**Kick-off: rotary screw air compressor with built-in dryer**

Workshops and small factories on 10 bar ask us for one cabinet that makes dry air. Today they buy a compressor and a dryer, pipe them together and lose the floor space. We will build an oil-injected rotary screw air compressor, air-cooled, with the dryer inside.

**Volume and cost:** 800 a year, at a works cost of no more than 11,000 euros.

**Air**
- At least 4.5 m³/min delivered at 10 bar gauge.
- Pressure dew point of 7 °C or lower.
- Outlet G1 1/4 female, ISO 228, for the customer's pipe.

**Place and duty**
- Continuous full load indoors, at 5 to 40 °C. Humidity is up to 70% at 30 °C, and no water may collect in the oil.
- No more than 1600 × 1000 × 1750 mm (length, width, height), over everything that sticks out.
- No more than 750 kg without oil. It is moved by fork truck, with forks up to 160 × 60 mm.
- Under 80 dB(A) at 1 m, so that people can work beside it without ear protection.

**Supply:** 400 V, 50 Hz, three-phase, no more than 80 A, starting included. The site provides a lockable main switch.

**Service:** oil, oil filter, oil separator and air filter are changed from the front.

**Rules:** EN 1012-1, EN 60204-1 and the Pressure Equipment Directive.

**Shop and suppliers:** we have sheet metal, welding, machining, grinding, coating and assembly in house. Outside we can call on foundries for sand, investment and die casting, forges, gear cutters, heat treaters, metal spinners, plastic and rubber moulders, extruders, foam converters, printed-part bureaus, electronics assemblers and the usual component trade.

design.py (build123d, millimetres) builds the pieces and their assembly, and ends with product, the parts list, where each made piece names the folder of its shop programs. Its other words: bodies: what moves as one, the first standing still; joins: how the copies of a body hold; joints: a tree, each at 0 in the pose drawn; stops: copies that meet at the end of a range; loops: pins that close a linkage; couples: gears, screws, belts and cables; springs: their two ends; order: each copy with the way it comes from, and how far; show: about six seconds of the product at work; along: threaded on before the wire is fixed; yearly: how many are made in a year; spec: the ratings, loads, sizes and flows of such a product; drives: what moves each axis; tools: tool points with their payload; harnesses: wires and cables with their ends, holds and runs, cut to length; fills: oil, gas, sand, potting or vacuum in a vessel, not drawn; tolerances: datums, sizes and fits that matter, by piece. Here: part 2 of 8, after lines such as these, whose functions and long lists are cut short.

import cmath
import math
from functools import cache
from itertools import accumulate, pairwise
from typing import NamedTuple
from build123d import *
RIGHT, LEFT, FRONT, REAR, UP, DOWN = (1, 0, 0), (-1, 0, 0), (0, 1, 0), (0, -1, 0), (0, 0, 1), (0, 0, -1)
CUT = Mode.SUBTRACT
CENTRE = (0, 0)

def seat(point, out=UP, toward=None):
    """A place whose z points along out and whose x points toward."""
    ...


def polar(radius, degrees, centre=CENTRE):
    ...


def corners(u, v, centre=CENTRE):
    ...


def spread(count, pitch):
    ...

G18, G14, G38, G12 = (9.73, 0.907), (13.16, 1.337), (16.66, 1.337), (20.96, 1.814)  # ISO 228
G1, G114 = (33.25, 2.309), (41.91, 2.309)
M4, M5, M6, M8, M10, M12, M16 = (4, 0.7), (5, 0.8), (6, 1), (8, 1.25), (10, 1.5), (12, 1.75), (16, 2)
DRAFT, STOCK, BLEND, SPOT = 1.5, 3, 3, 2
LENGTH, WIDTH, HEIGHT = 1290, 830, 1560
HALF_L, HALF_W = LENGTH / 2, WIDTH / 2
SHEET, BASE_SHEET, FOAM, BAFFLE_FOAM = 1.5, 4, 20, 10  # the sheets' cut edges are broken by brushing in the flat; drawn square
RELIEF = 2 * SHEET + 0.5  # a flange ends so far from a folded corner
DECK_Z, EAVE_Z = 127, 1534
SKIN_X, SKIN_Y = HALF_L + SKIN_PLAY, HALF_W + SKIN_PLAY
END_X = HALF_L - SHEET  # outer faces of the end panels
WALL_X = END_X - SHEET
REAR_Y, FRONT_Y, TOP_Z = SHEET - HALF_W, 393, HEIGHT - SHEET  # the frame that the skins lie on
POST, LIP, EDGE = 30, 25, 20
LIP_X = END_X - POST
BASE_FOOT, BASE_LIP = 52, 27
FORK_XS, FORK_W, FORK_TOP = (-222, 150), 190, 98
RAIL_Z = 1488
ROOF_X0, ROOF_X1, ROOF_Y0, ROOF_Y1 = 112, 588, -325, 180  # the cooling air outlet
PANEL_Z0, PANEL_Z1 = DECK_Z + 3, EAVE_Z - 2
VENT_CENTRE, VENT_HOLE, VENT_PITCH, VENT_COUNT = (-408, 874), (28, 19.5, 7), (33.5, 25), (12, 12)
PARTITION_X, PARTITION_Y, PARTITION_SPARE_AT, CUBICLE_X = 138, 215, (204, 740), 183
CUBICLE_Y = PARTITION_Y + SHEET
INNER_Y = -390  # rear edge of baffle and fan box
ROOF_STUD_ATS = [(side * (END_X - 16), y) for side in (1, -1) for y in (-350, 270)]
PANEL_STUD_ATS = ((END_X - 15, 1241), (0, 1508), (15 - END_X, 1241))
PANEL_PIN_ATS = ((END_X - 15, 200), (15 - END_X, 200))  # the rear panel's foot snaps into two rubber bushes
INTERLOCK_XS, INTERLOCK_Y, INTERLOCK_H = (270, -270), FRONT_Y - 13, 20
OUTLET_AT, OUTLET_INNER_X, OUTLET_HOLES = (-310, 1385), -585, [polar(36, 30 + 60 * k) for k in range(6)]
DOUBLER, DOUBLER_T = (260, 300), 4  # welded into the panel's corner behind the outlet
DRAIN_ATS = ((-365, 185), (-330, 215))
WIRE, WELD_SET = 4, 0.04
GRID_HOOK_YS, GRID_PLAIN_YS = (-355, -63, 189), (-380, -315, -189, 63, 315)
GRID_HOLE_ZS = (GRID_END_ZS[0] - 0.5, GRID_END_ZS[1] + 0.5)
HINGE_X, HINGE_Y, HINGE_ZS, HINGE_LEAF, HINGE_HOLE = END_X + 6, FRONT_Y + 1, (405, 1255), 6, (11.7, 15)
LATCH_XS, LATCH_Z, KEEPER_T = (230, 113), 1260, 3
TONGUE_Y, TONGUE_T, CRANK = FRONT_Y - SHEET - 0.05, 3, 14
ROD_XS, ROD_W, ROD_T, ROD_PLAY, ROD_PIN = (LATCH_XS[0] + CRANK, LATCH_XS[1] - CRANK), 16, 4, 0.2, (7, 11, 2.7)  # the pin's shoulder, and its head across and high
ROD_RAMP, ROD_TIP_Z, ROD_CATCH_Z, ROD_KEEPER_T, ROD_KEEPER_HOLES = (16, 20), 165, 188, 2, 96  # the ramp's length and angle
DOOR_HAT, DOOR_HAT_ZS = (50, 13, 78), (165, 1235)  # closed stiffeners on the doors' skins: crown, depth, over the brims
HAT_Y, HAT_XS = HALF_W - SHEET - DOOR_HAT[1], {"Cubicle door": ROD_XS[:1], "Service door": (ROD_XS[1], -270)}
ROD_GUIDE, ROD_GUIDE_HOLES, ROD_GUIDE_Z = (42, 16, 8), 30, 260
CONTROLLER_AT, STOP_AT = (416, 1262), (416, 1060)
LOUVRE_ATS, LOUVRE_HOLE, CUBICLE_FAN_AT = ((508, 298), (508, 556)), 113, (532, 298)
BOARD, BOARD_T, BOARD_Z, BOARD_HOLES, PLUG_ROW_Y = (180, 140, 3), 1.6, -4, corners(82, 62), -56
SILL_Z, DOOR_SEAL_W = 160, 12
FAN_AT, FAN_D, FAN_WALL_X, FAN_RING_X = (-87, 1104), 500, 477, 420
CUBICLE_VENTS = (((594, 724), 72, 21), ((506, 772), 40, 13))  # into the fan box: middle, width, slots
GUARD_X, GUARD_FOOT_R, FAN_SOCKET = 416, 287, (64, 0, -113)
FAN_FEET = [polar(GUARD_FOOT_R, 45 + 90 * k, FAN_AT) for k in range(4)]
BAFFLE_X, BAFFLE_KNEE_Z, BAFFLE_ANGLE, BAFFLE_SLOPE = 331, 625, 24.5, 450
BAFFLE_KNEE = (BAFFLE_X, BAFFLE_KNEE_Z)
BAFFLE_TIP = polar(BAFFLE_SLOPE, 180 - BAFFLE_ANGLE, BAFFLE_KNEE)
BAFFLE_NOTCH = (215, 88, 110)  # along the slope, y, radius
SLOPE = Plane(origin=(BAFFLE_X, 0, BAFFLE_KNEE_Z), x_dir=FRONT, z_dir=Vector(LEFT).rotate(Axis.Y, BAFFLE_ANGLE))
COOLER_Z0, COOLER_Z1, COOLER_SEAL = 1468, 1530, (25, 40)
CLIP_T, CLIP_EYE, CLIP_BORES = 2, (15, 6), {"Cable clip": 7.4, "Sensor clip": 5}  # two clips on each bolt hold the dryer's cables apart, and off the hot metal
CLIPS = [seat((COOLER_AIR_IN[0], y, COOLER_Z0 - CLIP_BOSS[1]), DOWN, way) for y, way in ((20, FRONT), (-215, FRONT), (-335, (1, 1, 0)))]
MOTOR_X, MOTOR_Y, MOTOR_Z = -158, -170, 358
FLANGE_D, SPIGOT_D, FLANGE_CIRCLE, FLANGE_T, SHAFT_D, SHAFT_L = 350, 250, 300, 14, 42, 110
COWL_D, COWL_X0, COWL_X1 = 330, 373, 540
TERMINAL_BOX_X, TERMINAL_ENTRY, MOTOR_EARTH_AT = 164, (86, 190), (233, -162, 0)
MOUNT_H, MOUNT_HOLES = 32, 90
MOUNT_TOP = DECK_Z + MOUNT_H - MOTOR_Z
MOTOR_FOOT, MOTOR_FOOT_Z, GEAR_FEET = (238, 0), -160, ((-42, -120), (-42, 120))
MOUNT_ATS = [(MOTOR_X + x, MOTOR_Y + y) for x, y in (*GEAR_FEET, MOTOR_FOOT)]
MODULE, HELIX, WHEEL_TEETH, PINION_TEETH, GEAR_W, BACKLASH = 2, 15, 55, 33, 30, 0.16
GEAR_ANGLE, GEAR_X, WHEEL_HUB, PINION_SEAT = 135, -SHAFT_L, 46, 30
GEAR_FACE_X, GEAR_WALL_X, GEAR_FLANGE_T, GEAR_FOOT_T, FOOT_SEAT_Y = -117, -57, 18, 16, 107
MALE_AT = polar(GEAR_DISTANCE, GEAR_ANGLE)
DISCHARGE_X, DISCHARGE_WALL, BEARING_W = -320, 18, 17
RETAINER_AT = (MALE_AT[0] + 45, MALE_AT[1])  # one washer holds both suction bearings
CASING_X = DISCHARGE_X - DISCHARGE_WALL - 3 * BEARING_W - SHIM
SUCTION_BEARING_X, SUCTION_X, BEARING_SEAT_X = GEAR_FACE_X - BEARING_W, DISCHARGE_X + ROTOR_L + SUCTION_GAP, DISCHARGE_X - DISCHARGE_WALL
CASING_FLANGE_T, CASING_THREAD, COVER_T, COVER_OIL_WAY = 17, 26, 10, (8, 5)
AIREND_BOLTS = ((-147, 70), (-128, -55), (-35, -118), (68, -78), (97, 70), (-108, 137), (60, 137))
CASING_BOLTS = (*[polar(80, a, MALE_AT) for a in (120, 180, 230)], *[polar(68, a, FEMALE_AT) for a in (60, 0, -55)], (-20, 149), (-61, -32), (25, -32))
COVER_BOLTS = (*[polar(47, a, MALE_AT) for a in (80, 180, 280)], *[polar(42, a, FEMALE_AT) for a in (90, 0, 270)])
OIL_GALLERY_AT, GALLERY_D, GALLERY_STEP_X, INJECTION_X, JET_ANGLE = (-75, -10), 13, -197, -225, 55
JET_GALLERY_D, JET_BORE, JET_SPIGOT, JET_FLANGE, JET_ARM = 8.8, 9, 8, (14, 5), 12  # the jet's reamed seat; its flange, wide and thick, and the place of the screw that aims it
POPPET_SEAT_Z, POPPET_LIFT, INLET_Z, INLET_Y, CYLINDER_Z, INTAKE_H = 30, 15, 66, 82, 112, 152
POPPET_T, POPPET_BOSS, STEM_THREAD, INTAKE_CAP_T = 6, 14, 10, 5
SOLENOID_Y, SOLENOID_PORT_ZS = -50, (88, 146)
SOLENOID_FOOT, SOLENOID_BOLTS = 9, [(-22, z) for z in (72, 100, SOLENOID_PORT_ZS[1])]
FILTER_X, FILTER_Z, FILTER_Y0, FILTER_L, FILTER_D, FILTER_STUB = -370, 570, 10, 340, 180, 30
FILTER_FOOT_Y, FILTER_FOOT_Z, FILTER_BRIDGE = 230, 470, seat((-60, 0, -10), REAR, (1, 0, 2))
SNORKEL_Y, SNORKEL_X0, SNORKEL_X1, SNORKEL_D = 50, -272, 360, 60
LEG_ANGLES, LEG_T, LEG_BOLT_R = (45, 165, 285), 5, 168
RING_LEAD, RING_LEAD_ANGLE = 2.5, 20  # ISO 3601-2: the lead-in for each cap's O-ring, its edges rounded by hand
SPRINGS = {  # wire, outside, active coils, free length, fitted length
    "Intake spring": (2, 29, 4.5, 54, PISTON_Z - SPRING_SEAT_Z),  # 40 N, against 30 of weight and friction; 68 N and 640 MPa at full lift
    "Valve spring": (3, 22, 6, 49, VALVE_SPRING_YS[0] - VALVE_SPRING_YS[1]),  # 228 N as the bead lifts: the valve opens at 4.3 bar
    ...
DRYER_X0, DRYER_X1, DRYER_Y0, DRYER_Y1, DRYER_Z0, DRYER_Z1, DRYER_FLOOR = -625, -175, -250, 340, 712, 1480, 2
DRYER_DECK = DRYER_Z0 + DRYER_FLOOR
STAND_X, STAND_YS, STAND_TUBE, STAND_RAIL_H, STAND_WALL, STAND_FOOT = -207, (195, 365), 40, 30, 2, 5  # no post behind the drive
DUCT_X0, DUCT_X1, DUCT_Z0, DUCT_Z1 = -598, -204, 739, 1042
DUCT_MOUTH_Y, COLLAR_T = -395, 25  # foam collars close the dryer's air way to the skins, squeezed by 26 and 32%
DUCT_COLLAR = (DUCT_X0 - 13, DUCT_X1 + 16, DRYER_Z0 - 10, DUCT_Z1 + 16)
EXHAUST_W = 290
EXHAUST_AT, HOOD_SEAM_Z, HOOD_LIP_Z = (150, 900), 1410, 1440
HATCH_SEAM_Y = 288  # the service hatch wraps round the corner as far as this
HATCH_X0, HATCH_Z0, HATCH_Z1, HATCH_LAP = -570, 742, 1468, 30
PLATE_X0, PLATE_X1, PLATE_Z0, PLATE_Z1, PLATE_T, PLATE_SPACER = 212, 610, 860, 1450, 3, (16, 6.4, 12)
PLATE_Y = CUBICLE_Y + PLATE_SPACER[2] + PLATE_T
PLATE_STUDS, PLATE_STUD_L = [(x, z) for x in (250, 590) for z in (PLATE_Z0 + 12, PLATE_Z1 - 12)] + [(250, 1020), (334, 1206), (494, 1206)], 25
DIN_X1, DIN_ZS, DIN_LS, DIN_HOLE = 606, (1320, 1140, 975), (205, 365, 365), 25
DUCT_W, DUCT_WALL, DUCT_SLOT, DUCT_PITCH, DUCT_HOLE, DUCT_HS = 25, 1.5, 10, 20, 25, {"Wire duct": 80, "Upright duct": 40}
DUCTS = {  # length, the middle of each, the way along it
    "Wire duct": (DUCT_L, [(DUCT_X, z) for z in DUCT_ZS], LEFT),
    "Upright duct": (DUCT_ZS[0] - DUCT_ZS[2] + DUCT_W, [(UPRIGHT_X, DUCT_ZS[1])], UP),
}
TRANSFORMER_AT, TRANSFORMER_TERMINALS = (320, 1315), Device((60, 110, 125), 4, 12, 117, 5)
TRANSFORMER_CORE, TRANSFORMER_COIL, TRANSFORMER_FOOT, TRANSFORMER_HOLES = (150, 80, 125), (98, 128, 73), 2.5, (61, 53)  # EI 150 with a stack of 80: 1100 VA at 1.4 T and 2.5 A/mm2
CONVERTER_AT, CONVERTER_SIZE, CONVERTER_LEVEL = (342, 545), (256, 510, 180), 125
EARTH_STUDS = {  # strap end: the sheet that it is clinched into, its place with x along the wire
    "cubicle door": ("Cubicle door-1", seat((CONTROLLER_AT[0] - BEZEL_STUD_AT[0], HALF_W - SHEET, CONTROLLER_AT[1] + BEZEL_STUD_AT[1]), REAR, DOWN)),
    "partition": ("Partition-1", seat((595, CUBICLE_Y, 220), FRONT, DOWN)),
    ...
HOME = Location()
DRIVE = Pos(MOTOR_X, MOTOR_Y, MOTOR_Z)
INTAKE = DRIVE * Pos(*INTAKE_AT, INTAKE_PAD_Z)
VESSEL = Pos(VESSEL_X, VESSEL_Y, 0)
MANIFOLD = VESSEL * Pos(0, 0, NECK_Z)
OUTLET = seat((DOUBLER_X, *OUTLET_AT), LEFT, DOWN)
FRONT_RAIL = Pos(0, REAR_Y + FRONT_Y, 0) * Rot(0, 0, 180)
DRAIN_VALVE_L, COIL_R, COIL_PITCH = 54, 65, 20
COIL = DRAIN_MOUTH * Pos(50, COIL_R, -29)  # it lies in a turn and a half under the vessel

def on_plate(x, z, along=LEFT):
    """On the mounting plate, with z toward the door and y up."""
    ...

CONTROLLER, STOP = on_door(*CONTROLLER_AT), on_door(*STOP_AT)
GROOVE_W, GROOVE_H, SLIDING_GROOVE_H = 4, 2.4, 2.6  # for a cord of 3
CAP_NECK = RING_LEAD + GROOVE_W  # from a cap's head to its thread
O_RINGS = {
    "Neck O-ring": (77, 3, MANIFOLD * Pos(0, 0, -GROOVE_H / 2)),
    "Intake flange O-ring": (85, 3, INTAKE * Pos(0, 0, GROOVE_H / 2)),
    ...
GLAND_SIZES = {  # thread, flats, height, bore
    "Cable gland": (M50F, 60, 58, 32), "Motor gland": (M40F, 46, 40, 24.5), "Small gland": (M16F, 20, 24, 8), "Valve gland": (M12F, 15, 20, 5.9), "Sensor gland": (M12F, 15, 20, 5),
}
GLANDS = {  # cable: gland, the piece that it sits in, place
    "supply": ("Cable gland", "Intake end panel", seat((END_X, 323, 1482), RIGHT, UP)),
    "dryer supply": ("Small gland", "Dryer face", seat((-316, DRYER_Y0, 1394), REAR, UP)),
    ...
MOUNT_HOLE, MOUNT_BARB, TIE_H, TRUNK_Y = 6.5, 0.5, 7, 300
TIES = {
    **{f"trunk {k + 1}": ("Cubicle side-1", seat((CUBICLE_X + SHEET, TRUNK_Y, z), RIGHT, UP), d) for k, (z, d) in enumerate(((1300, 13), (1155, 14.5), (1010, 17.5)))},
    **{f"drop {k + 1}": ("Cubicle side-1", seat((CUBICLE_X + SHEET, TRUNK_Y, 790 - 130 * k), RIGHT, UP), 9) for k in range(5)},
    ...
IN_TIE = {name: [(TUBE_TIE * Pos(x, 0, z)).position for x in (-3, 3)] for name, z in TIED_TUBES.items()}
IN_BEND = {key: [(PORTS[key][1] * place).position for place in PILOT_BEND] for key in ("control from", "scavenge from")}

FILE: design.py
HOSES = {  # hose: bore, first port, the points that it passes, last port
    "Discharge hose": (28, "discharge", [(-534, -341, 462), (-533, -309, 540), (-523, -247, 598), (-486, -184, 644), (-419, -145, 676), (-339, -115, 679), (-276, -53, 668)], "vessel in"),
    "Aftercooler hose": (25, "valve out", [(157, 68, 1059), (140, 28, 1155), (104, -55, 1264), (89, -103, 1350)], "cooler air"),
    "Dryer hose": (25, "trap out", [(0, -180, 1320), (-22, -222, 1254), (-72, -280, 1213), (-150, -325, 1197), (-253, -342, 1210), (-378, -340, 1243)], "dryer in"),
    "Outlet hose": (25, "dryer out", [(-386, -322, 1112), (-296, -298, 1153), (-259, -288, 1246), (-309, -295, 1338), (-411, -305, 1379)], "outlet"),
    "Cool oil hose": (19, "cooler oil out", [(241, -340, 1351), (153, -307, 1310), (83, -254, 1275), (22, -189, 1256), (-36, -131, 1269), (-88, -54, 1301), (-87, 35, 1322), (-42, 120, 1309), (32, 202, 1237), (97, 281, 1063)], "oil back"),
    "Hot oil hose": (19, "cooler oil in", [(194, 161, 1351), (126, 188, 1298), (100, 238, 1226), (102, 300, 1143), (105, 337, 1072), (107, 350, 993)], "oil hot"),
    "Injection hose": (13, "oil out", [(-138, 136, 764), (-154, 98, 676), (-158, 98, 579), (-160, 105, 482), (-168, 107, 386), (-189, 91, 292), (-225, 44, 215), (-261, -37, 176), (-268, -132, 167), (-253, -227, 179), (-279, -297, 234)], "injection"),
    "Control tube": (5, "control from", [*IN_BEND["control from"], (-140, 10, 829), (-140, -170, 694), (-200, -262, 668)], "control to"),
    "Scavenge tube": (5, "scavenge from", [*IN_BEND["scavenge from"], (-156, 60, 818), (-106, -130, 664), *IN_TIE["Scavenge tube"], (-220, -270, 615)], "scavenge to"),
    "Trap drain tube": (8, "trap drain", [(0, -295, 1154), (-44, -260, 1023), (-140, -195, 908), (-144, -125, 908), (-100, -62, 862), (-96, -40, 790), (-88, -110, 685), *IN_TIE["Trap drain tube"], (-243, -312, 650), (-362, -345, 652), (-505, -378, 616), (-578, -382, 510), (-587, -378, 360), (-556, -354, 274), (-576, -335, 227)], "trap drain out"),
    "Dryer drain tube": (8, "dryer drain", [(-576, -300, 1000), (-576, -300, 880), (-576, -300, 770), (-576, -300, 720), (-590, -325, 556), (-600, -366, 343), (-561, -372, 278), (-575, -366, 199)], "dryer drain out"),
    "Oil drain hose": (10, "oil drain", [(COIL * Pos(*polar(COIL_R, angle - 90), -COIL_PITCH * angle / 360)).position for angle in range(45, 540, 45)], "oil drain end"),
}


# ---- Screws
class Size(NamedTuple):
    standard: str
    d: float
    pitch: float
    length: float
    head: float  # across, or across flats
    high: float
    hole: float


SIZES = {
    "Hex bolt M6x12": Size("ISO4017", 6, 1, 12, 10, 4, 6.6),
    "Flange bolt M6x12": Size("DIN6921", 6, 1, 12, 10, 6.6, 6.6),
    "Hex bolt M8x16": Size("ISO4017", 8, 1.25, 16, 13, 5.3, 9),
    "Hex bolt M10x20": Size("ISO4017", 10, 1.5, 20, 16, 6.4, 11),
    "Hex bolt M10x30": Size("ISO4017", 10, 1.5, 30, 16, 6.4, 11),
    "Hex bolt M16x40": Size("ISO4017", 16, 2, 40, 24, 10, 18.5),
    "Cap screw M5x20": Size("ISO4762", 5, 0.8, 20, 8.5, 5, 5.5),
    "Cap screw M5x50": Size("ISO4762", 5, 0.8, 50, 8.5, 5, 5.5),
    "Cap screw M6x16": Size("ISO4762", 6, 1, 16, 10, 6, 6.6),
    "Cap screw M8x25": Size("ISO4762", 8, 1.25, 25, 13, 8, 9),
    "Cap screw M10x25": Size("ISO4762", 10, 1.5, 25, 16, 10, 11),
    "Cap screw M10x35": Size("ISO4762", 10, 1.5, 35, 16, 10, 11),
    "Panel screw M4x8": Size("ISO7380", 4, 0.7, 8, 7.6, 2.2, 4.5),
    "Panel screw M6x12": Size("ISO7380", 6, 1, 12, 10.5, 3.3, 7),
    "Panel screw M8x16": Size("ISO7380", 8, 1.25, 16, 14, 4.4, 9),
    "Hinge screw M5x12": Size("ISO10642", 5, 0.8, 12, 11.2, 3.1, 5.5),
    "Tapping screw 4.8x13": Size("TAPPING", 4.8, 1.6, 13, 9.1, 4, 5.3),
    "Tapping screw 3.5x13": Size("TAPPING", 3.5, 1.3, 13, 6.7, 2.9, 4),
}
CLINCH = {8: (10.5, 12.7, 5.5), 6: (8.7, 11, 4), 5: (6.4, 8.7, 2)}  # shank, body, height
SERRATED_FLANGE = (14.2, 1.1)  # DIN 6921 and 6923, M6


class Screws(NamedTuple):
    piece: str
    out: tuple  # the way the heads face
    points: list  # under the heads
    frame: Location = HOME
    grip: float = 0  # down to a clinch nut, if there is one


# Screws and threaded pieces of the drive, the valves and the fan, and the deck's M8 bolts, are set with anaerobic locker.
# Pipe threads and the airend's iron flanges take anaerobic sealant. Neither is drawn
ENDWAYS = {"right": 1, "left": -1}
SCREWS = {
    "mounts": Screws("Hex bolt M8x16", UP, [(x + k * MOUNT_HOLES / 2, y, DECK_Z + 3) for x, y in MOUNT_ATS for k in (-1, 1)], grip=3 + BASE_SHEET),
    "legs": Screws("Hex bolt M8x16", UP, [(*polar(LEG_BOLT_R, a), DECK_Z + LEG_T) for a in LEG_ANGLES], VESSEL, LEG_T + BASE_SHEET),
    "stand": Screws("Hex bolt M8x16", UP, [(STAND_X + x, y, DECK_Z + STAND_FOOT) for y in STAND_YS for x in (-38, 38)], grip=STAND_FOOT + BASE_SHEET),
    "filter bracket": Screws("Hex bolt M8x16", UP, [(FILTER_X + x, FILTER_FOOT_Y + 28, DECK_Z + 3) for x in (-30, 30)], grip=3 + BASE_SHEET),
    "filter": Screws("Hex bolt M8x16", DOWN, [(FILTER_X + x, FILTER_FOOT_Y + 28, FILTER_FOOT_Z - 3) for x in (-35, 35)]),
    "partition": Screws("Flange bolt M6x12", UP, [(x, PARTITION_Y + 18, DECK_Z + SHEET) for x in (240, 410, 580)], grip=SHEET + BASE_SHEET),
    "cubicle side": Screws("Flange bolt M6x12", UP, [(CUBICLE_X + 18, 345, DECK_Z + SHEET)], grip=SHEET + BASE_SHEET),
    "sill": Screws("Flange bolt M6x12", UP, [(x, FRONT_Y - 18, DECK_Z + SHEET) for x in (280, 450)], grip=SHEET + BASE_SHEET),
    "rod keeper": Screws("Flange bolt M6x12", UP, [(ROD_XS[1] + x, FRONT_Y - 18, DECK_Z + ROD_KEEPER_T) for x in spread(2, ROD_KEEPER_HOLES)], grip=ROD_KEEPER_T + BASE_SHEET),
    **{f"{end} rod guide": Screws("Tapping screw 3.5x13", REAR, [(x + k, HAT_Y - ROD_GUIDE[2], ROD_GUIDE_Z) for k in spread(2, ROD_GUIDE_HOLES)]) for end, x in zip(ENDWAYS, ROD_XS)},
    "baffle foot": Screws("Flange bolt M6x12", UP, [(BAFFLE_X - 18, y, DECK_Z + SHEET) for y in (-360, 30, 170)], grip=SHEET + BASE_SHEET),
    "baffle edge": Screws("Tapping screw 4.8x13", LEFT, [(PARTITION_Y - SHEET, -17, 150)], SLOPE.location),
    **{f"{end} foot": Screws("Flange bolt M6x12", UP, [(s * (END_X - 18), y, DECK_Z + SHEET) for y in (-280, 20, 320)], grip=SHEET + BASE_SHEET) for end, s in ENDWAYS.items()},
    **{f"{end} rails": Screws("Panel screw M6x12", (-s, 0, 0), [(s * (LIP_X - SHEET), y, 1523) for y in (REAR_Y + 15, FRONT_Y - 15)], grip=2 * SHEET) for end, s in ENDWAYS.items()},
    **{f"{end} {leaf} leaves": Screws("Hinge screw M5x12", (s, 0, 0), [(s * HINGE_X, HINGE_Y + way * HINGE_HOLE[0], z + k * HINGE_HOLE[1]) for z in HINGE_ZS for k in (-1, 1)], grip=HINGE_LEAF + SHEET)
       for end, s in ENDWAYS.items() for leaf, way in (("frame", -1), ("door", 1))},
    "interlocks": Screws("Tapping screw 3.5x13", DOWN, [(x + k * 39, INTERLOCK_Y, RAIL_Z - 4) for x in INTERLOCK_XS for k in (-1, 1)]),
    "fan box rear": Screws("Panel screw M6x12", LEFT, [(LIP_X - SHEET, -401, z) for z in (720, 1370)], grip=2 * SHEET),
    "fan box front": Screws("Tapping screw 4.8x13", FRONT, [(FAN_WALL_X - 13, CUBICLE_Y, z) for z in (842, 1385)]),
    "fan spacers": Screws("Hex bolt M8x16", RIGHT, [(FAN_WALL_X + SHEET, *at) for at in FAN_FEET]),
    "fan guard": Screws("Hex bolt M8x16", LEFT, [(GUARD_X - 4, *at) for at in FAN_FEET]),
    "cooler front": Screws("Hex bolt M8x16", FRONT, [(x, CUBICLE_Y, COOLER_Z0 - 2) for x in (250, 560)]),
    "cooler rear": Screws("Hex bolt M6x12", DOWN, [(x, REAR_Y + 15, RAIL_Z) for x in (160, 450)]),
    "outlet": Screws("Panel screw M8x16", UP, [(*at, DOUBLER_T + SHEET) for at in OUTLET_HOLES], OUTLET),
    "motor": Screws("Hex bolt M16x40", RIGHT, [(FLANGE_T + 3, *polar(FLANGE_CIRCLE / 2, 45 + 90 * k)) for k in range(4)], DRIVE),
    "motor earth": Screws("Hex bolt M8x16", REAR, [MOTOR_EARTH_AT], DRIVE),
    "wheel": Screws("Hex bolt M16x40", LEFT, [(GEAR_X - 5, 0, 0)], DRIVE),
    "pinion": Screws("Hex bolt M10x20", RIGHT, [(GEAR_X + GEAR_W + 5, *MALE_AT)], DRIVE),
    "retainer": Screws("Hex bolt M6x12", RIGHT, [(GEAR_FACE_X + 1.5, *RETAINER_AT)], DRIVE),
    "gear jet": Screws("Cap screw M6x16", RIGHT, [(GEAR_FACE_X + JET_FLANGE[1], *polar(JET_ARM, JET_ANGLE - 90, OIL_GALLERY_AT))], DRIVE),
    "gear feet": Screws("Hex bolt M10x30", UP, [(*at, MOUNT_TOP + GEAR_FOOT_T) for at in GEAR_FEET], DRIVE),
    "airend": Screws("Cap screw M10x35", LEFT, [(SUCTION_BEARING_X, *at) for at in AIREND_BOLTS], DRIVE),
    "casing": Screws("Cap screw M10x35", LEFT, [(DISCHARGE_X - CASING_FLANGE_T, *at) for at in CASING_BOLTS], DRIVE),
    "cover": Screws("Cap screw M8x25", LEFT, [(CASING_X - COVER_T, *at) for at in COVER_BOLTS], DRIVE),
    "intake": Screws("Cap screw M8x25", UP, [(*at, 12) for at in corners(41, 41)], INTAKE),
    "intake cap": Screws("Cap screw M6x16", UP, [(*polar(37.5, 45 + 90 * k), INTAKE_H + INTAKE_CAP_T) for k in range(4)], INTAKE),
    "solenoid": Screws("Cap screw M5x50", REAR, [(x, SOLENOID_Y - grip, z) for (x, z), grip in zip(SOLENOID_BOLTS, (40, 40, 37))], INTAKE),
    "solenoid foot": Screws("Cap screw M5x20", REAR, [(5, SOLENOID_Y - SOLENOID_FOOT, SOLENOID_PORT_ZS[1])], INTAKE),
    "manifold": Screws("Cap screw M10x25", UP, [(*at, 14) for at in corners(48, 22)], MANIFOLD),
    "dryer rail": Screws("Hex bolt M6x12", DOWN, [(STAND_X, y, DRYER_Z0 - STAND_WALL) for y in (-20, 290)], grip=STAND_WALL + DRYER_FLOOR),
    "dryer ledge": Screws("Hex bolt M6x12", DOWN, [(-603, y, DRYER_Z0 - 3) for y in (-120, 290)], grip=3 + DRYER_FLOOR),
    "condenser": Screws("Hex bolt M6x12", UP, [(*at, DRYER_DECK + 4) for at in corners(160, 135, (-403, 125))], grip=4 + DRYER_FLOOR),
    "dryer face": Screws("Tapping screw 4.8x13", REAR, [(x, DRYER_Y0, DRYER_Z0 + 15) for x in (-560, -240)]),
    "dryer back": Screws("Tapping screw 4.8x13", FRONT, [(x, DRYER_Y1, DRYER_Z0 + 15) for x in (-560, -240)]),
    "right hood": Screws("Tapping screw 4.8x13", RIGHT, [(DRYER_X1, HATCH_SEAM_Y - 13, 1350)] + [(DRYER_X1, y, DRYER_Z0 + 15) for y in (-170, 240)]),
    "left hood": Screws("Tapping screw 4.8x13", LEFT, [(DRYER_X0, y, z) for y in (DRYER_Y0 + 13, DRYER_Y1 - 13) for z in (1080, HOOD_SEAM_Z - 20, 1430)] + [(DRYER_X0, y, DRYER_Z0 + 15) for y in (-170, 240)]),
    "exchanger": Screws("Panel screw M6x12", REAR, [(x, DRYER_Y0, z) for x, z in ((-565, 1170), (-485, 1095), (-485, 1235))]),
    "duct": Screws("Tapping screw 4.8x13", REAR, [(x, DRYER_Y0 - SHEET, z) for x in (DUCT_X0 - 13, DUCT_X1 + 13) for z in (767, 892, 1017)]),
    "din rails": Screws("Panel screw M4x8", FRONT, [(x, PLATE_Y + 1, z) for z, length in zip(DIN_ZS, DIN_LS) for x in (DIN_X1 - length + DIN_HOLE, DIN_X1 - DIN_HOLE)]),
    "wire ducts": Screws("Panel screw M4x8", FRONT, [tuple((on_plate(*at, along) * Pos(k * (length / 2 - DUCT_HOLE), 0, DUCT_WALL)).position) for length, middles, along in DUCTS.values() for at in middles for k in (-1, 1)]),
    "transformer": Screws("Flange bolt M6x12", FRONT, [(x, PLATE_Y + TRANSFORMER_FOOT, z) for x, z in corners(*TRANSFORMER_HOLES, TRANSFORMER_AT)], grip=TRANSFORMER_FOOT + PLATE_T),
    "converter": Screws("Hex bolt M6x12", FRONT, [(x, CUBICLE_Y + 2, z) for x, z in corners(95, 272, CONVERTER_AT)], grip=2 + SHEET),
    "controller": Screws("Tapping screw 3.5x13", DOWN, [(*at, -4) for at in corners(114, 92)], CONTROLLER),
    "board": Screws("Tapping screw 3.5x13", DOWN, [(*at, BOARD_Z - BOARD_T) for at in BOARD_HOLES], CONTROLLER),
    "louvres": Screws("Tapping screw 3.5x13", REAR, [(x, HALF_W - SHEET, z) for at in LOUVRE_ATS for x, z in corners(LOUVRE_HOLE, LOUVRE_HOLE, at)]),
    "cubicle fan": Screws("Tapping screw 4.8x13", FRONT, [(x, HALF_W, z) for x, z in corners(52.5, 52.5, CUBICLE_FAN_AT)]),
    "cable clips": Screws("Cap screw M6x16", DOWN, [tuple((place * Pos(0, 0, 2 * CLIP_T)).position) for place in CLIPS]),
    "hood lip": Screws("Tapping screw 3.5x13", REAR, [(DRYER_X1 - 17, DRYER_Y0, z) for z in (1295, 1430)]),
    "hatch side": Screws("Tapping screw 4.8x13", RIGHT, [(DRYER_X1, HATCH_SEAM_Y + 13, 1080)]),
    "hatch": Screws("Tapping screw 4.8x13", FRONT, [(x, DRYER_Y1 + SHEET, z) for x in (HATCH_X0 + 13, DRYER_X1 - 20) for z in (HATCH_Z0 + 60, HATCH_Z1 - 60)] + [(HATCH_X0 + 13, DRYER_Y1 + SHEET, (HATCH_Z0 + HATCH_Z1) / 2)]),
}
DECK_SCREWS = ("mounts", "legs", "stand", "filter bracket", "partition", "cubicle side", "sill", "rod keeper", "baffle foot", "right foot", "left foot")


def screw_places(key):
    group = SCREWS[key]
    return [group.frame * seat(point, group.out) for point in group.points]


def nut_places(key):
    return [place * seat((0, 0, -SCREWS[key].grip), DOWN) for place in screw_places(key)]


# ======== Features. Each works on the piece being built. An axis is "x", "y", "z" or a plane;
# the sketch's coordinates are the two other axes in their alphabetical order


def across(axis, at=0):
    """The sketch plane at that height, and the way in which heights rise."""
    if isinstance(axis, Plane):
        return axis.offset(at), axis.z_dir
    plane, way = {"x": (Plane.YZ, RIGHT), "y": (Plane.XZ, FRONT), "z": (Plane.XY, UP)}[axis]
    return Plane(origin=Vector(way) * at, x_dir=plane.x_dir, z_dir=plane.z_dir), Vector(way)


def rounded_path(points, radii, close=False):
    """Straight lines through the points, with a tangent arc at each corner that has a radius. A negative one is a chamfer."""
    points, stations = [Vector(p) for p in points], []
    for k, (corner, radius) in enumerate(zip(points, radii)):
        if not radius or not close and k in (0, len(points) - 1):
            stations.append((corner,))
            continue
        back, on = (points[k - 1] - corner).normalized(), (points[(k + 1) % len(points)] - corner).normalized()
        if radius < 0:
            stations += [(corner - back * radius,), (corner - on * radius,)]
            continue
        half = math.radians(back.get_angle(on)) / 2
        crown = corner + (back + on).normalized() * (radius / math.sin(half) - radius)
        stations.append((corner + back * (radius / math.tan(half)), crown, corner + on * (radius / math.tan(half))))
    edges = []
    for k, here in enumerate(stations):
        if len(here) == 3:
            edges.append(Edge.make_three_point_arc(*here))
        there = stations[(k + 1) % len(stations)]
        if (close or k + 1 < len(stations)) and (there[0] - here[-1]).length > 1e-6:
            edges.append(Edge.make_line(here[-1], there[0]))
    return Wire(edges)


def outline_face(outline):
    """A face from corners (u, v) or (u, v, radius)."""
    return Face(rounded_path([p[:2] for p in outline], [p[2] if len(p) > 2 else 0 for p in outline], close=True))


def rect(u0, u1, v0, v1, radius=0):
    return [(u0, v0, radius), (u1, v0, radius), (u1, v1, radius), (u0, v1, radius)]


def centred(w, h, radius=0, at=CENTRE):
    return rect(at[0] - w / 2, at[0] + w / 2, at[1] - h / 2, at[1] + h / 2, radius)


def prism(axis, outline, start, end, mode=Mode.ADD):
    plane, way = across(axis, start)
    extrude(plane * outline_face(outline), amount=end - start, dir=way, mode=mode)


def block(x0, x1, y0, y1, z0, z1, mode=Mode.ADD):
    prism("z", rect(x0, x1, y0, y1), z0, z1, mode)


def rod(axis, centres, d, start, end, mode=Mode.ADD):
    """A cylinder at one centre, or at each of a list."""
    plane, way = across(axis, start)
    with BuildSketch(plane) as section:
        with Locations(*(centres if isinstance(centres[0], (tuple, list)) else [centres])):
            Circle(d / 2)
    extrude(section.sketch, amount=end - start, dir=way, mode=mode)


def bore(axis, centres, d, start, end):
    rod(axis, centres, d, start, end, CUT)


def oil_way(ends, size, face):
    """A milled groove of (width, depth), level or upright, in a joint that faces +x."""
    (y0, z0), (y1, z1), half = *ends, size[0] / 2
    prism("x", rect(y0 - half, y1 + half, z0 - half, z1 + half, half), face - size[1], face, CUT)


def hexagon(flats, start, end, mode=Mode.ADD):
    with BuildSketch(Plane.XY.offset(start)) as section:
        RegularPolygon(flats / 2, 6, major_radius=False)
    extrude(section.sketch, amount=end - start, mode=mode)


def pattern(axis, centre, size, pitch, count, start, end, mode=CUT):
    """A grid of like rectangles (width, height, corner radius): vents, or fins if added."""
    plane, way = across(axis, start)
    cell = outline_face(centred(*size, at=centre))
    cells = [plane * (place * cell) for place in GridLocations(*pitch, *count).local_locations]
    extrude(cells, amount=end - start, dir=way, mode=mode)


def turned(profile, axis="z", centre=CENTRE, mode=Mode.ADD):
    """A profile of (radius, height) or (radius, height, fillet), revolved."""
    plane, way = across(axis)
    origin = plane.from_local_coords(centre)
    half = Plane(origin=origin, x_dir=plane.x_dir, z_dir=plane.x_dir.cross(way))
    revolve(half * outline_face(profile), Axis(origin, way), mode=mode)


def disc(at, d):
    return Face(Wire.make_circle(d / 2, Plane(origin=at)))


def drafted(axis, outline, start, end, edge=0, angle=DRAFT, mode=Mode.ADD):
    """A prism of an outline or a face that narrows toward its end, where its edge is rounded."""
    plane, way = across(axis, start)
    rise = way * (end - start)
    solid = Solid.extrude(plane * (outline if isinstance(outline, Face) else outline_face(outline)), rise)
    solid = solid.draft(solid.faces().filter_by(plane, reverse=True), Plane(plane.origin, z_dir=rise), angle)
    add(solid.fillet(edge, solid.faces().sort_by(Axis(plane.origin, rise))[-1].edges()) if edge else solid, mode=mode)


def lean(height, angle=DRAFT):
    return abs(height) * math.tan(math.radians(angle))


def inside_corners():
    """The sharp hollow edges of the piece."""
    normals, found = {}, []
    for side in faces():
        for crease in side.edges():
            normal = side.normal_at(crease @ 0.5)
            if normal.cross(normals.setdefault(crease, normal)).dot(crease % 0.5) < -0.1:
                found.append(crease)
    return ShapeList(found)


def blend(radius=BLEND):
    fillet(inside_corners(), radius)


def face_off(point, out):
    """Machines away all that lies beyond a plane."""
    split(bisect_by=Plane(origin=point, z_dir=out), keep=Keep.BOTTOM)


def fitted_bore(axis, centre, d, mouth, floor, lead=1):
    """A bore with a lead-in at its mouth."""
    turned([(0, mouth), (d / 2 + lead, mouth), (d / 2, mouth + math.copysign(lead, floor - mouth)), (d / 2, floor), (0, floor)], axis, centre, CUT)


def threaded_end(thread, shoulder, tip, neck=None):
    """The corners of a male thread, from the relief at its shoulder to its chamfered tip. neck: the relief's diameter and width."""
    radius, way = thread[0] / 2, math.copysign(1, tip - shoulder)
    d, width = neck or (thread[0] - round(1.5 * thread[1], 1), math.ceil(1.3 * thread[1]))
    relief, rise = shoulder + way * width, way * (radius - d / 2)
    return [(d / 2, shoulder), (d / 2, relief), (radius, relief + rise), (radius, tip - rise), (d / 2, tip)]


def ground_seat(d, shoulder, end):
    """The corners of a journal, from the wheel's run-out at its shoulder to its lead-in."""
    radius, way = d / 2, math.copysign(1, end - shoulder)
    return [(radius - 0.3, shoulder), (radius - 0.3, shoulder + 2 * way), (radius, shoulder + 2.5 * way), (radius, end - way), (radius - 0.4, end)]


def strip(path, t):
    """The section of a sheet that lies to the left of the path. A bend's inner radius is t, or its corner's third number."""
    points = [complex(*p[:2]) for p in path]
    ways = [(b - a) / abs(b - a) for a, b in zip(points, points[1:])]
    near, far = [], []
    for k, point in enumerate(points):
        before, after = ways[max(k - 1, 0)], ways[min(k, len(ways) - 1)]
        turn = after / before
        other = point + 1j * t * (before + after) / (1 + turn.real)
        inner = path[k][2] if len(path[k]) > 2 else t
        radii = (0, 0) if abs(turn.imag) < 1e-9 else (inner + t, inner) if turn.imag > 0 else (inner, inner + t)
        near.append((point.real, point.imag, radii[0]))
        far.append((other.real, other.imag, radii[1]))
    return near + far[::-1]


def folded(axis, path, start, end, t=SHEET):
    prism(axis, strip(path, t), start, end)


def tray(x0, x1, z0, z1, face_y, edge_y):
    """An upright panel at face_y with all four edges folded to edge_y."""
    way = 1 if edge_y > face_y else -1
    folded("z", [(x0, edge_y), (x0, face_y), (x1, face_y), (x1, edge_y)][::way], z0 + RELIEF, z1 - RELIEF)
    folded("x", [(edge_y, z1), (face_y, z1), (face_y, z0), (edge_y, z0)][::way], x0 + RELIEF, x1 - RELIEF)


def swept(path, d, inside=0, mode=Mode.ADD):
    with BuildSketch(Plane(origin=path @ 0, z_dir=path % 0)) as section:
        Circle(d / 2)
        if inside:
            Circle(inside / 2, mode=CUT)
    sweep(section.sketch, path, mode=mode)


def bent(points, radius, d, inside=0, mode=Mode.ADD):
    swept(rounded_path(points, [radius] * len(points)), d, inside, mode)


def screw_holes(keys, frame, steps):
    """Holes for groups of screws in a piece that stands at frame; steps gives (diameter, depth) pairs for a size."""
    tools = [frame.inverse() * place * Solid.make_cylinder(d / 2, depth, Plane.XY.offset(-depth))
             for key in keys for place in screw_places(key) for d, depth in steps(SIZES[SCREWS[key].piece])]
    add(tools, mode=CUT)


def clearance_holes(*keys, frame=HOME):
    screw_holes(keys, frame, lambda s: [(s.hole, s.length)])


def tap_drill(thread):
    core = thread[0] - thread[1]
    return round(core, 1) if core < 13 else math.ceil(2 * core - 0.25) / 2


def tapped_holes(*keys, frame=HOME):
    screw_holes(keys, frame, lambda s: [(s.d, s.length + 1.5 * s.pitch)])
    screw_holes(keys, frame, lambda s: [(tap_drill((s.d, s.pitch)), s.length + 3.5 * s.pitch)])


def spot_faces(key, frame, high=12):
    d = SIZES[SCREWS[key].piece].head + 2
    add([frame.inverse() * place * Solid.make_cylinder(d / 2, high) for place in screw_places(key)], mode=CUT)


def pilot_holes(*keys, frame=HOME):
    screw_holes(keys, frame, lambda s: [(round(0.78 * s.d, 1), s.length + 0.5)])

def clinch_holes(*keys, frame=HOME):
    screw_holes(keys, frame, lambda s: [(CLINCH[s.d][0], s.length)])


def gland_holes(sheet):
    for name, host, place in GLANDS.values():
        if host == sheet:
            bore(Plane(place), CENTRE, GLAND_SIZES[name][0][0] + 0.5, -SHEET, 0)


def tie_holes(sheet):
    for host, place, _ in TIES.values():
        if host == sheet:
            bore(Plane(place), CENTRE, MOUNT_HOLE, -BASE_SHEET, 0)


def earth_stud_holes(sheet):
    for host, place in EARTH_STUDS.values():
        if host == sheet:
            bore(Plane(place), CENTRE, M6[0], -BASE_SHEET, 0)


def stud_slot(at):
    """A quarter-turn stud's cross pin passes it upright and locks behind it."""
    prism("y", centred(7.5, 14, 3, at), REAR_Y, REAR_Y + SHEET, CUT)


def groove_radius(seal):
    return sum(O_RINGS[seal][:2]) / 2


def face_groove(seal, z):
    """The groove of an O-ring that lies on a flat face."""
    turned(centred(GROOVE_W, 2 * GROOVE_H, at=(groove_radius(seal), z)), mode=CUT)


def sealing_d(seal):
    return O_RINGS[seal][0] + 2 * GROOVE_H


def sealing_bore(point, out, seal):
    """Squeezes a cap's O-ring behind a lead-in whose mouth is wider than the free ring."""
    radius = sealing_d(seal) / 2
    turned([(0, 0), (radius + lean(RING_LEAD, RING_LEAD_ANGLE), 0), (radius, -RING_LEAD), (radius, -CAP_NECK), (0, -CAP_NECK)], Plane(origin=point, z_dir=out), mode=CUT)


def port_depth(thread):
    """ISO 1179 thread depth."""
    return {G18: 9.5, G14: 12.5, G38: 12.5, G12: 14.5, G1: 18.5, G114: 21}[thread]


def port(point, out, thread, passage, depth):
    """A threaded port in a face, with the passage behind it."""
    face = Plane(origin=point, z_dir=out)
    bore(face, CENTRE, thread[0], -port_depth(thread), 0)
    bore(face, CENTRE, passage, -depth, 0)


def core_depth(thread, length):
    return math.ceil(length + 2 * thread[1])


def tapped_bore(point, out, thread, length, depth=None):
    """A thread in a face, with its core hole running on to depth."""
    face = Plane(origin=point, z_dir=out)
    bore(face, CENTRE, thread[0], -length, 0)
    bore(face, CENTRE, tap_drill(thread), -(depth or core_depth(thread, length)), 0)


def tapped_port(point, out, thread, passage, depth, spot=0):
    """A port to ISO 1179 in a casting, on a spot face of that diameter."""
    face, length = Plane(origin=point, z_dir=out), port_depth(thread)
    with BuildPart() as hole:
        rod(face, CENTRE, thread[0], -length, 0)
        rod(face, CENTRE, tap_drill(thread), -core_depth(thread, length), 0)
        rod(face, CENTRE, passage, -depth, 0)
        if spot:
            rod(face, CENTRE, spot, 0, 3 * SPOT)
    add(hole.part, mode=CUT)


def ring(outside, inside, length, edge=0):
    with BuildPart() as piece:
        turned(rect(inside / 2, outside / 2, 0, length, -edge))
    return piece.part


def coil_spring(name):
    wire, outside, _, _, fitted = SPRINGS[name]
    return ring(outside, outside - 2 * wire, fitted)


def pad(axis, outline, start, end):
    with BuildPart() as piece:
        prism(axis, outline, start, end)
    return piece.part


# ======== Base and cabinet


def make_base():
    flat_y, flat_x = HALF_W - 2 * BASE_SHEET, HALF_L - 2 * BASE_SHEET
    with BuildPart() as base:
        folded("x", [(HALF_W - BASE_FOOT, 0), (HALF_W, 0), (HALF_W, DECK_Z), (-HALF_W, DECK_Z), (-HALF_W, 0), (BASE_FOOT - HALF_W, 0)], -HALF_L, HALF_L, BASE_SHEET)
        for side in (-1, 1):
            block(side * (flat_x - 1), side * HALF_L, -HALF_W, HALF_W, DECK_Z - 2 * BASE_SHEET - 1, DECK_Z, CUT)  # corner reliefs
            for x in FORK_XS:
                block(x - FORK_W / 2, x + FORK_W / 2, side * (flat_y - 2), side * HALF_W, 0, FORK_TOP, CUT)
        folded("y", [(HALF_L, DECK_Z - BASE_LIP), (HALF_L, DECK_Z), (-HALF_L, DECK_Z), (-HALF_L, DECK_Z - BASE_LIP)], 1 - flat_y, flat_y - 1, BASE_SHEET)
        clinch_holes(*DECK_SCREWS)
        tie_holes("Base-1")
        earth_stud_holes("Base-1")
    return base.part


def make_base_stiffener():
    """A channel welded under the deck, clear of the forks."""
    with BuildPart() as channel:
        folded("y", [(-45, 0), (-45, -23), (45, -23), (45, 0)], -400, 400, 3)
    return channel.part


def end_panel_blank(end):
    """An end wall whose upright edges are folded into posts."""
    s = ENDWAYS[end]
    plan = [(LIP_X, REAR_Y + LIP), (LIP_X, REAR_Y), (END_X, REAR_Y), (END_X, FRONT_Y), (LIP_X, FRONT_Y), (LIP_X, FRONT_Y - LIP)]
    folded("z", [(s * x, y) for x, y in plan][::s], DECK_Z + RELIEF, TOP_Z - RELIEF)
    folded("y", [(s * LIP_X, DECK_Z), (s * END_X, DECK_Z), (s * END_X, TOP_Z), (s * LIP_X, TOP_Z)][::s], REAR_Y + RELIEF, FRONT_Y - RELIEF)
    clearance_holes(f"{end} foot")
    clinch_holes(f"{end} rails", f"{end} frame leaves")
    bore("z", [(x, y) for x, y in ROOF_STUD_ATS if s * x > 0], 8, TOP_Z - SHEET, TOP_Z)
    stud_slot(PANEL_STUD_ATS[1 - s])
    bore("y", [(x, z) for x, z in PANEL_PIN_ATS if s * x > 0], 11, REAR_Y, REAR_Y + SHEET)


def make_intake_end_panel():
    with BuildPart() as panel:
        end_panel_blank("right")
        clinch_holes("fan box rear")
        gland_holes("Intake end panel")
        bore("x", [(y, z) for y in GRID_HOOK_YS for z in GRID_HOLE_ZS], WIRE + 1, WALL_X, END_X)
        pattern("x", (FAN_AT[0], 990), (128, 20, 3), (138, 28), (4, 29), WALL_X, END_X)  # behind the mat
    return panel.part


def make_outlet_end_panel():
    with BuildPart() as panel:
        end_panel_blank("left")
        bore("x", OUTLET_AT, 56, -END_X, -WALL_X)
        bore("x", DRAIN_ATS, 13.5, -END_X, -WALL_X)
        clearance_holes("outlet")
        pattern("x", EXHAUST_AT, (90, 19.5, 7), (98, 25), (3, 12), -END_X, -WALL_X)
    return panel.part


def make_top_rail():
    with BuildPart() as rail:
        tray(-LIP_X, LIP_X, RAIL_Z, TOP_Z, REAR_Y, REAR_Y + LIP)
        clearance_holes("right rails", "left rails", "cooler rear")
        pilot_holes("interlocks", frame=FRONT_RAIL)
        stud_slot(PANEL_STUD_ATS[1])
    return rail.part


def make_roof():
    lip_z = COOLER_Z1 + 1
    with BuildPart() as roof:
        folded("x", [(SKIN_Y, EAVE_Z), (SKIN_Y, HEIGHT), (-SKIN_Y, HEIGHT), (-SKIN_Y, EAVE_Z)], RELIEF - SKIN_X, SKIN_X - RELIEF)
        folded("y", [(SKIN_X, EAVE_Z), (SKIN_X, HEIGHT), (-SKIN_X, HEIGHT), (-SKIN_X, EAVE_Z)], RELIEF - SKIN_Y, SKIN_Y - RELIEF)
        block(ROOF_X0 - 4, ROOF_X1 + 4, ROOF_Y0, ROOF_Y1, TOP_Z, HEIGHT, CUT)
        folded("y", [(ROOF_X0, lip_z), (ROOF_X0, HEIGHT), (ROOF_X0 - 10, HEIGHT)], ROOF_Y0 + SHEET, ROOF_Y1 - SHEET)
        folded("y", [(ROOF_X1 + 10, HEIGHT), (ROOF_X1, HEIGHT), (ROOF_X1, lip_z)], ROOF_Y0 + SHEET, ROOF_Y1 - SHEET)
        bore("z", ROOF_STUD_ATS, M6[0], TOP_Z, HEIGHT)  # for flush clinch studs
    return roof.part


def make_rear_panel():
    with BuildPart() as panel:
        folded("z", [(-SKIN_X, EDGE - HALF_W), (-SKIN_X, -HALF_W), (SKIN_X, -HALF_W), (SKIN_X, EDGE - HALF_W)], DECK_Z + RELIEF, PANEL_Z1)
        folded("x", [(-HALF_W, DECK_Z + EDGE), (-HALF_W, DECK_Z), (EDGE - HALF_W, DECK_Z)], 5 - LIP_X, LIP_X - 5)
        bore("y", PANEL_PIN_ATS, 6, -HALF_W, REAR_Y)
        bore("y", PANEL_STUD_ATS, 8, -HALF_W, REAR_Y)
        for at in PANEL_STUD_ATS:
            prism("y", centred(2.6, 12, at=at), -HALF_W, REAR_Y, CUT)
        pattern("y", VENT_CENTRE, VENT_HOLE, VENT_PITCH, VENT_COUNT, -HALF_W, REAR_Y)
    return panel.part


def make_cubicle_door():
    with BuildPart() as door:
        tray(CUBICLE_X + 1, END_X, PANEL_Z0, PANEL_Z1, HALF_W, HALF_W - EDGE)
        through = (HALF_W - SHEET, HALF_W)
        bore("y", [(LATCH_XS[0], LATCH_Z), STOP_AT], 22.5, *through)  # for 22 mm devices
        prism("y", centred(200, 160, 3, CONTROLLER_AT), *through, CUT)
        prism("y", centred(200, 200, 3, LOUVRE_ATS[1]), *through, CUT)
        bore("y", CUBICLE_FAN_AT, 116, *through)
        clearance_holes("controller", "louvres", "cubicle fan")
        clinch_holes("right door leaves")
        earth_stud_holes("Cubicle door-1")
    return door.part


def make_service_door():
    with BuildPart() as door:
        tray(-END_X, CUBICLE_X - 2, PANEL_Z0, PANEL_Z1, HALF_W, HALF_W - EDGE)
        bore("y", (LATCH_XS[1], LATCH_Z), 22.5, HALF_W - SHEET, HALF_W)
        clinch_holes("left door leaves")
        earth_stud_holes("Service door-1")
    return door.part


def make_door_stiffener():
    """Spot welded along both brims, it closes a box with the door's skin."""
    (crown, _, brims), skin = DOOR_HAT, HALF_W - 2 * SHEET
    with BuildPart() as hat:
        folded("z", [(-brims / 2, skin), (-crown / 2, skin), (-crown / 2, HAT_Y), (crown / 2, HAT_Y), (crown / 2, skin), (brims / 2, skin)], *DOOR_HAT_ZS)
        pilot_holes("right rod guide", frame=Pos(ROD_XS[0], 0, 0))
    return hat.part


def make_locking_rod():
    """Cranked to lie on the stiffener. The ramp at its foot draws the door onto its seal."""
    eye, behind, along = LATCH_Z - CRANK, TONGUE_Y - TONGUE_T - ROD_PLAY, HAT_Y - ROD_PLAY
    upper, lower, (ramp, angle) = eye - 60, ROD_CATCH_Z + 3, ROD_RAMP
    back, drop = polar(ramp, 90 - angle)
    path = [(TONGUE_Y - back, ROD_TIP_Z), (TONGUE_Y, ROD_TIP_Z + drop), (TONGUE_Y, lower + 9), (along, lower + 29), (along, upper - 27), (behind, upper), (behind, eye + ROD_W / 2)]
    with BuildPart() as bar:
        folded("x", path, -ROD_W / 2, ROD_W / 2, ROD_T)
        bore("y", (0, eye), ROD_PIN[0] + ROD_PLAY, behind - ROD_T, behind)
    return bar.part


def make_rod_keeper():
    """On the deck behind the service door's foot; its lugs straddle the vessel's leg."""
    face, half = FRONT_Y - SHEET + ROD_KEEPER_T, ROD_KEEPER_HOLES / 2
    with BuildPart() as keeper:
        folded("x", [(FRONT_Y - POST, DECK_Z), (face, DECK_Z), (face, ROD_CATCH_Z)], ROD_XS[1] - half - 12, ROD_XS[1] + half + 12, ROD_KEEPER_T)
        prism("y", rect(0, ROD_XS[1] - ROD_W / 2, SILL_Z, ROD_GUIDE_Z, 3), face - ROD_KEEPER_T, face, CUT)
        prism("z", centred(2 * half - 24, 38, 3, (ROD_XS[1], FRONT_Y - POST)), DECK_Z, DECK_Z + ROD_KEEPER_T, CUT)
        clearance_holes("rod keeper")
    return keeper.part


def make_partition():
    with BuildPart() as wall:
        folded("z", [(PARTITION_X, PARTITION_Y + EDGE), (PARTITION_X, PARTITION_Y), (WALL_X, PARTITION_Y), (WALL_X, PARTITION_Y + EDGE)], DECK_Z + RELIEF, TOP_Z - RELIEF)
        folded("x", [(PARTITION_Y + EDGE, TOP_Z), (PARTITION_Y, TOP_Z), (PARTITION_Y, DECK_Z), (PARTITION_Y + POST, DECK_Z)], CUBICLE_X + 7, LIP_X - 3)
        clearance_holes("partition", "fan box front", "cooler front")
        pilot_holes("baffle edge")
        bore("y", PARTITION_SPARE_AT, MOUNT_HOLE, PARTITION_Y, CUBICLE_Y)
        for middle, width, count in CUBICLE_VENTS:  # the cooling fan draws the converter's 1 kW of heat off through these
            pattern("y", middle, (width, 9, 3), (1, 12), (1, count), PARTITION_Y, CUBICLE_Y)
        clinch_holes("converter")
        bore("y", PLATE_STUDS, M6[0], PARTITION_Y, CUBICLE_Y)  # for flush clinch studs
        gland_holes("Partition")
        tie_holes("Partition-1")
        earth_stud_holes("Partition-1")
    return wall.part


def make_cubicle_side():
    with BuildPart() as wall:
        folded("z", [(CUBICLE_X + LIP, FRONT_Y), (CUBICLE_X, FRONT_Y), (CUBICLE_X, CUBICLE_Y + SHEET), (CUBICLE_X - LIP, CUBICLE_Y + SHEET)], DECK_Z + RELIEF, TOP_Z - 1)
        folded("y", [(CUBICLE_X, DECK_Z + EDGE), (CUBICLE_X, DECK_Z), (CUBICLE_X + POST, DECK_Z)], PARTITION_Y + POST + 3, FRONT_Y - RELIEF)
        block(CUBICLE_X, CUBICLE_X + LIP, FRONT_Y - LIP - 1, FRONT_Y, RAIL_Z - 1, TOP_Z, CUT)  # for the front rail
        clearance_holes("cubicle side")
        gland_holes("Cubicle side")
        tie_holes("Cubicle side-1")
    return wall.part


def make_cubicle_sill():
    """The door's seal lies on it, and its rod drops behind the tab."""
    with BuildPart() as sill:
        folded("x", [(FRONT_Y - POST, DECK_Z), (FRONT_Y, DECK_Z), (FRONT_Y, ROD_CATCH_Z)], CUBICLE_X + POST + 0.5, LIP_X - 0.5)
        prism("y", rect(ROD_XS[0] + ROD_W / 2, HALF_L, SILL_Z, ROD_GUIDE_Z, 3), FRONT_Y - SHEET, FRONT_Y, CUT)
        clearance_holes("sill")
    return sill.part


def make_door_seal():
    """A channel strip round the cubicle door; its lip shuts on post, rail, cubicle side and sill."""
    x0, x1, z0, z1, w = CUBICLE_X + 8, END_X - 6.5, SILL_Z - 18, RAIL_Z + 26, DOOR_SEAL_W
    lip, foot = FRONT_Y - 0.4, HALF_W - SHEET  # 25 high when free; drawn as the door squeezes it, by 18%
    with BuildPart() as seal:
        prism("y", rect(x0, x1, z0, z1), lip, foot)
        prism("y", rect(x0 + w, x1 - w, z0 + w, z1 - w), lip, foot, CUT)
        prism("y", rect(x0 + 2, x1 - 2, z0 + 2, z1 - 2), lip + 2.5, foot - 2, CUT)
    return seal.part


def make_latch_keeper():
    with BuildPart() as keeper:
        folded("z", [(0, -35), (0, KEEPER_T - SHEET), (-48, KEEPER_T - SHEET)], -30, 30, KEEPER_T)
    return keeper.part


def baffle_openings(round_cowl):
    """For the vessel, the motor's cowl and the intake hose."""
    along, y, radius = BAFFLE_NOTCH
    through, into_slope = (BAFFLE_X - SHEET, BAFFLE_X + BAFFLE_FOAM), Plane(origin=SLOPE.origin, x_dir=SLOPE.z_dir, z_dir=SLOPE.y_dir)
    prism(into_slope, [(along, PARTITION_Y), (along, y, radius), (BAFFLE_SLOPE + 1, y), (BAFFLE_SLOPE + 1, PARTITION_Y)], -BAFFLE_FOAM - 1, 2 * SHEET, CUT)
    bore("x", (MOTOR_Y, MOTOR_Z), COWL_D + 2 * round_cowl, *through)
    bore("x", (SNORKEL_Y, FILTER_Z), SNORKEL_D + 1, *through)


def make_baffle():
    """Parts the motor's cool intake air from the warm air that leaves its fins."""
    knee = 2.5  # flanges end so far from the knee
    with BuildPart() as baffle:
        folded("y", [(BAFFLE_X - POST, DECK_Z), (BAFFLE_X, DECK_Z), BAFFLE_KNEE, BAFFLE_TIP], INNER_Y + RELIEF, PARTITION_Y - RELIEF)
        folded("z", [(BAFFLE_X - LIP, INNER_Y), (BAFFLE_X, INNER_Y), (BAFFLE_X, INNER_Y + 10)], DECK_Z + RELIEF, BAFFLE_KNEE_Z - knee)
        folded(SLOPE, [(INNER_Y, LIP), (INNER_Y, 0), (INNER_Y + 10, 0)], knee, BAFFLE_SLOPE)
        mitre = Plane(origin=SLOPE.origin, x_dir=FRONT, z_dir=Vector(UP) + SLOPE.z_dir)
        prism(mitre, rect(INNER_Y, INNER_Y + SHEET, 0, 2 * LIP), -0.25, 0.25, CUT)
        folded(SLOPE, [(PARTITION_Y - 15, 0), (PARTITION_Y - SHEET, 0), (PARTITION_Y - SHEET, -LIP)], 5, BAFFLE_NOTCH[0] - 5)
        fillet(baffle.edges().filter_by(Axis.Y).sort_by(Axis.X)[0], 15)
        baffle_openings(round_cowl=8)
        clearance_holes("baffle foot", "baffle edge")
    return baffle.part


def make_baffle_foam():
    """One sheet, drawn round the knee."""
    with BuildPart() as foam:
        folded("y", [BAFFLE_TIP, BAFFLE_KNEE, (BAFFLE_X, DECK_Z + 14)], INNER_Y, PARTITION_Y - 4, BAFFLE_FOAM)
        baffle_openings(round_cowl=1)
    return foam.part


def make_rear_foam():
    x, z0, z1, (_, edge, low, high) = LIP_X - 10, DECK_Z + 14, RAIL_Z - 20, DUCT_COLLAR
    return pad("y", [(-x, z0), (x, z0), (x, z1), (-x, z1), (-x, high), (edge, high), (edge, low), (-x, low)], REAR_Y, REAR_Y + FOAM)


def foam_frame(axis, outside, opening, face):
    with BuildPart() as frame:
        prism(axis, outside, face, face + COLLAR_T)
        prism(axis, opening, face, face + COLLAR_T, CUT)
    return frame.part


def make_duct_collar():
    """On the rear panel, round its vents. Drawn free: the duct's mouth presses into it."""
    return foam_frame("y", rect(*DUCT_COLLAR), rect(DUCT_X0 + 6, DUCT_X1 - 6, DRYER_Z0 + 12, DUCT_Z1 - 10, 5), REAR_Y)


def make_exhaust_collar():
    """On the end panel, round its vents. Drawn free: the dryer's side presses on it."""
    return foam_frame("x", centred(EXHAUST_W + 44, EXHAUST_W + 44, at=EXHAUST_AT), centred(EXHAUST_W + 6, EXHAUST_W + 6, 5, EXHAUST_AT), -WALL_X)
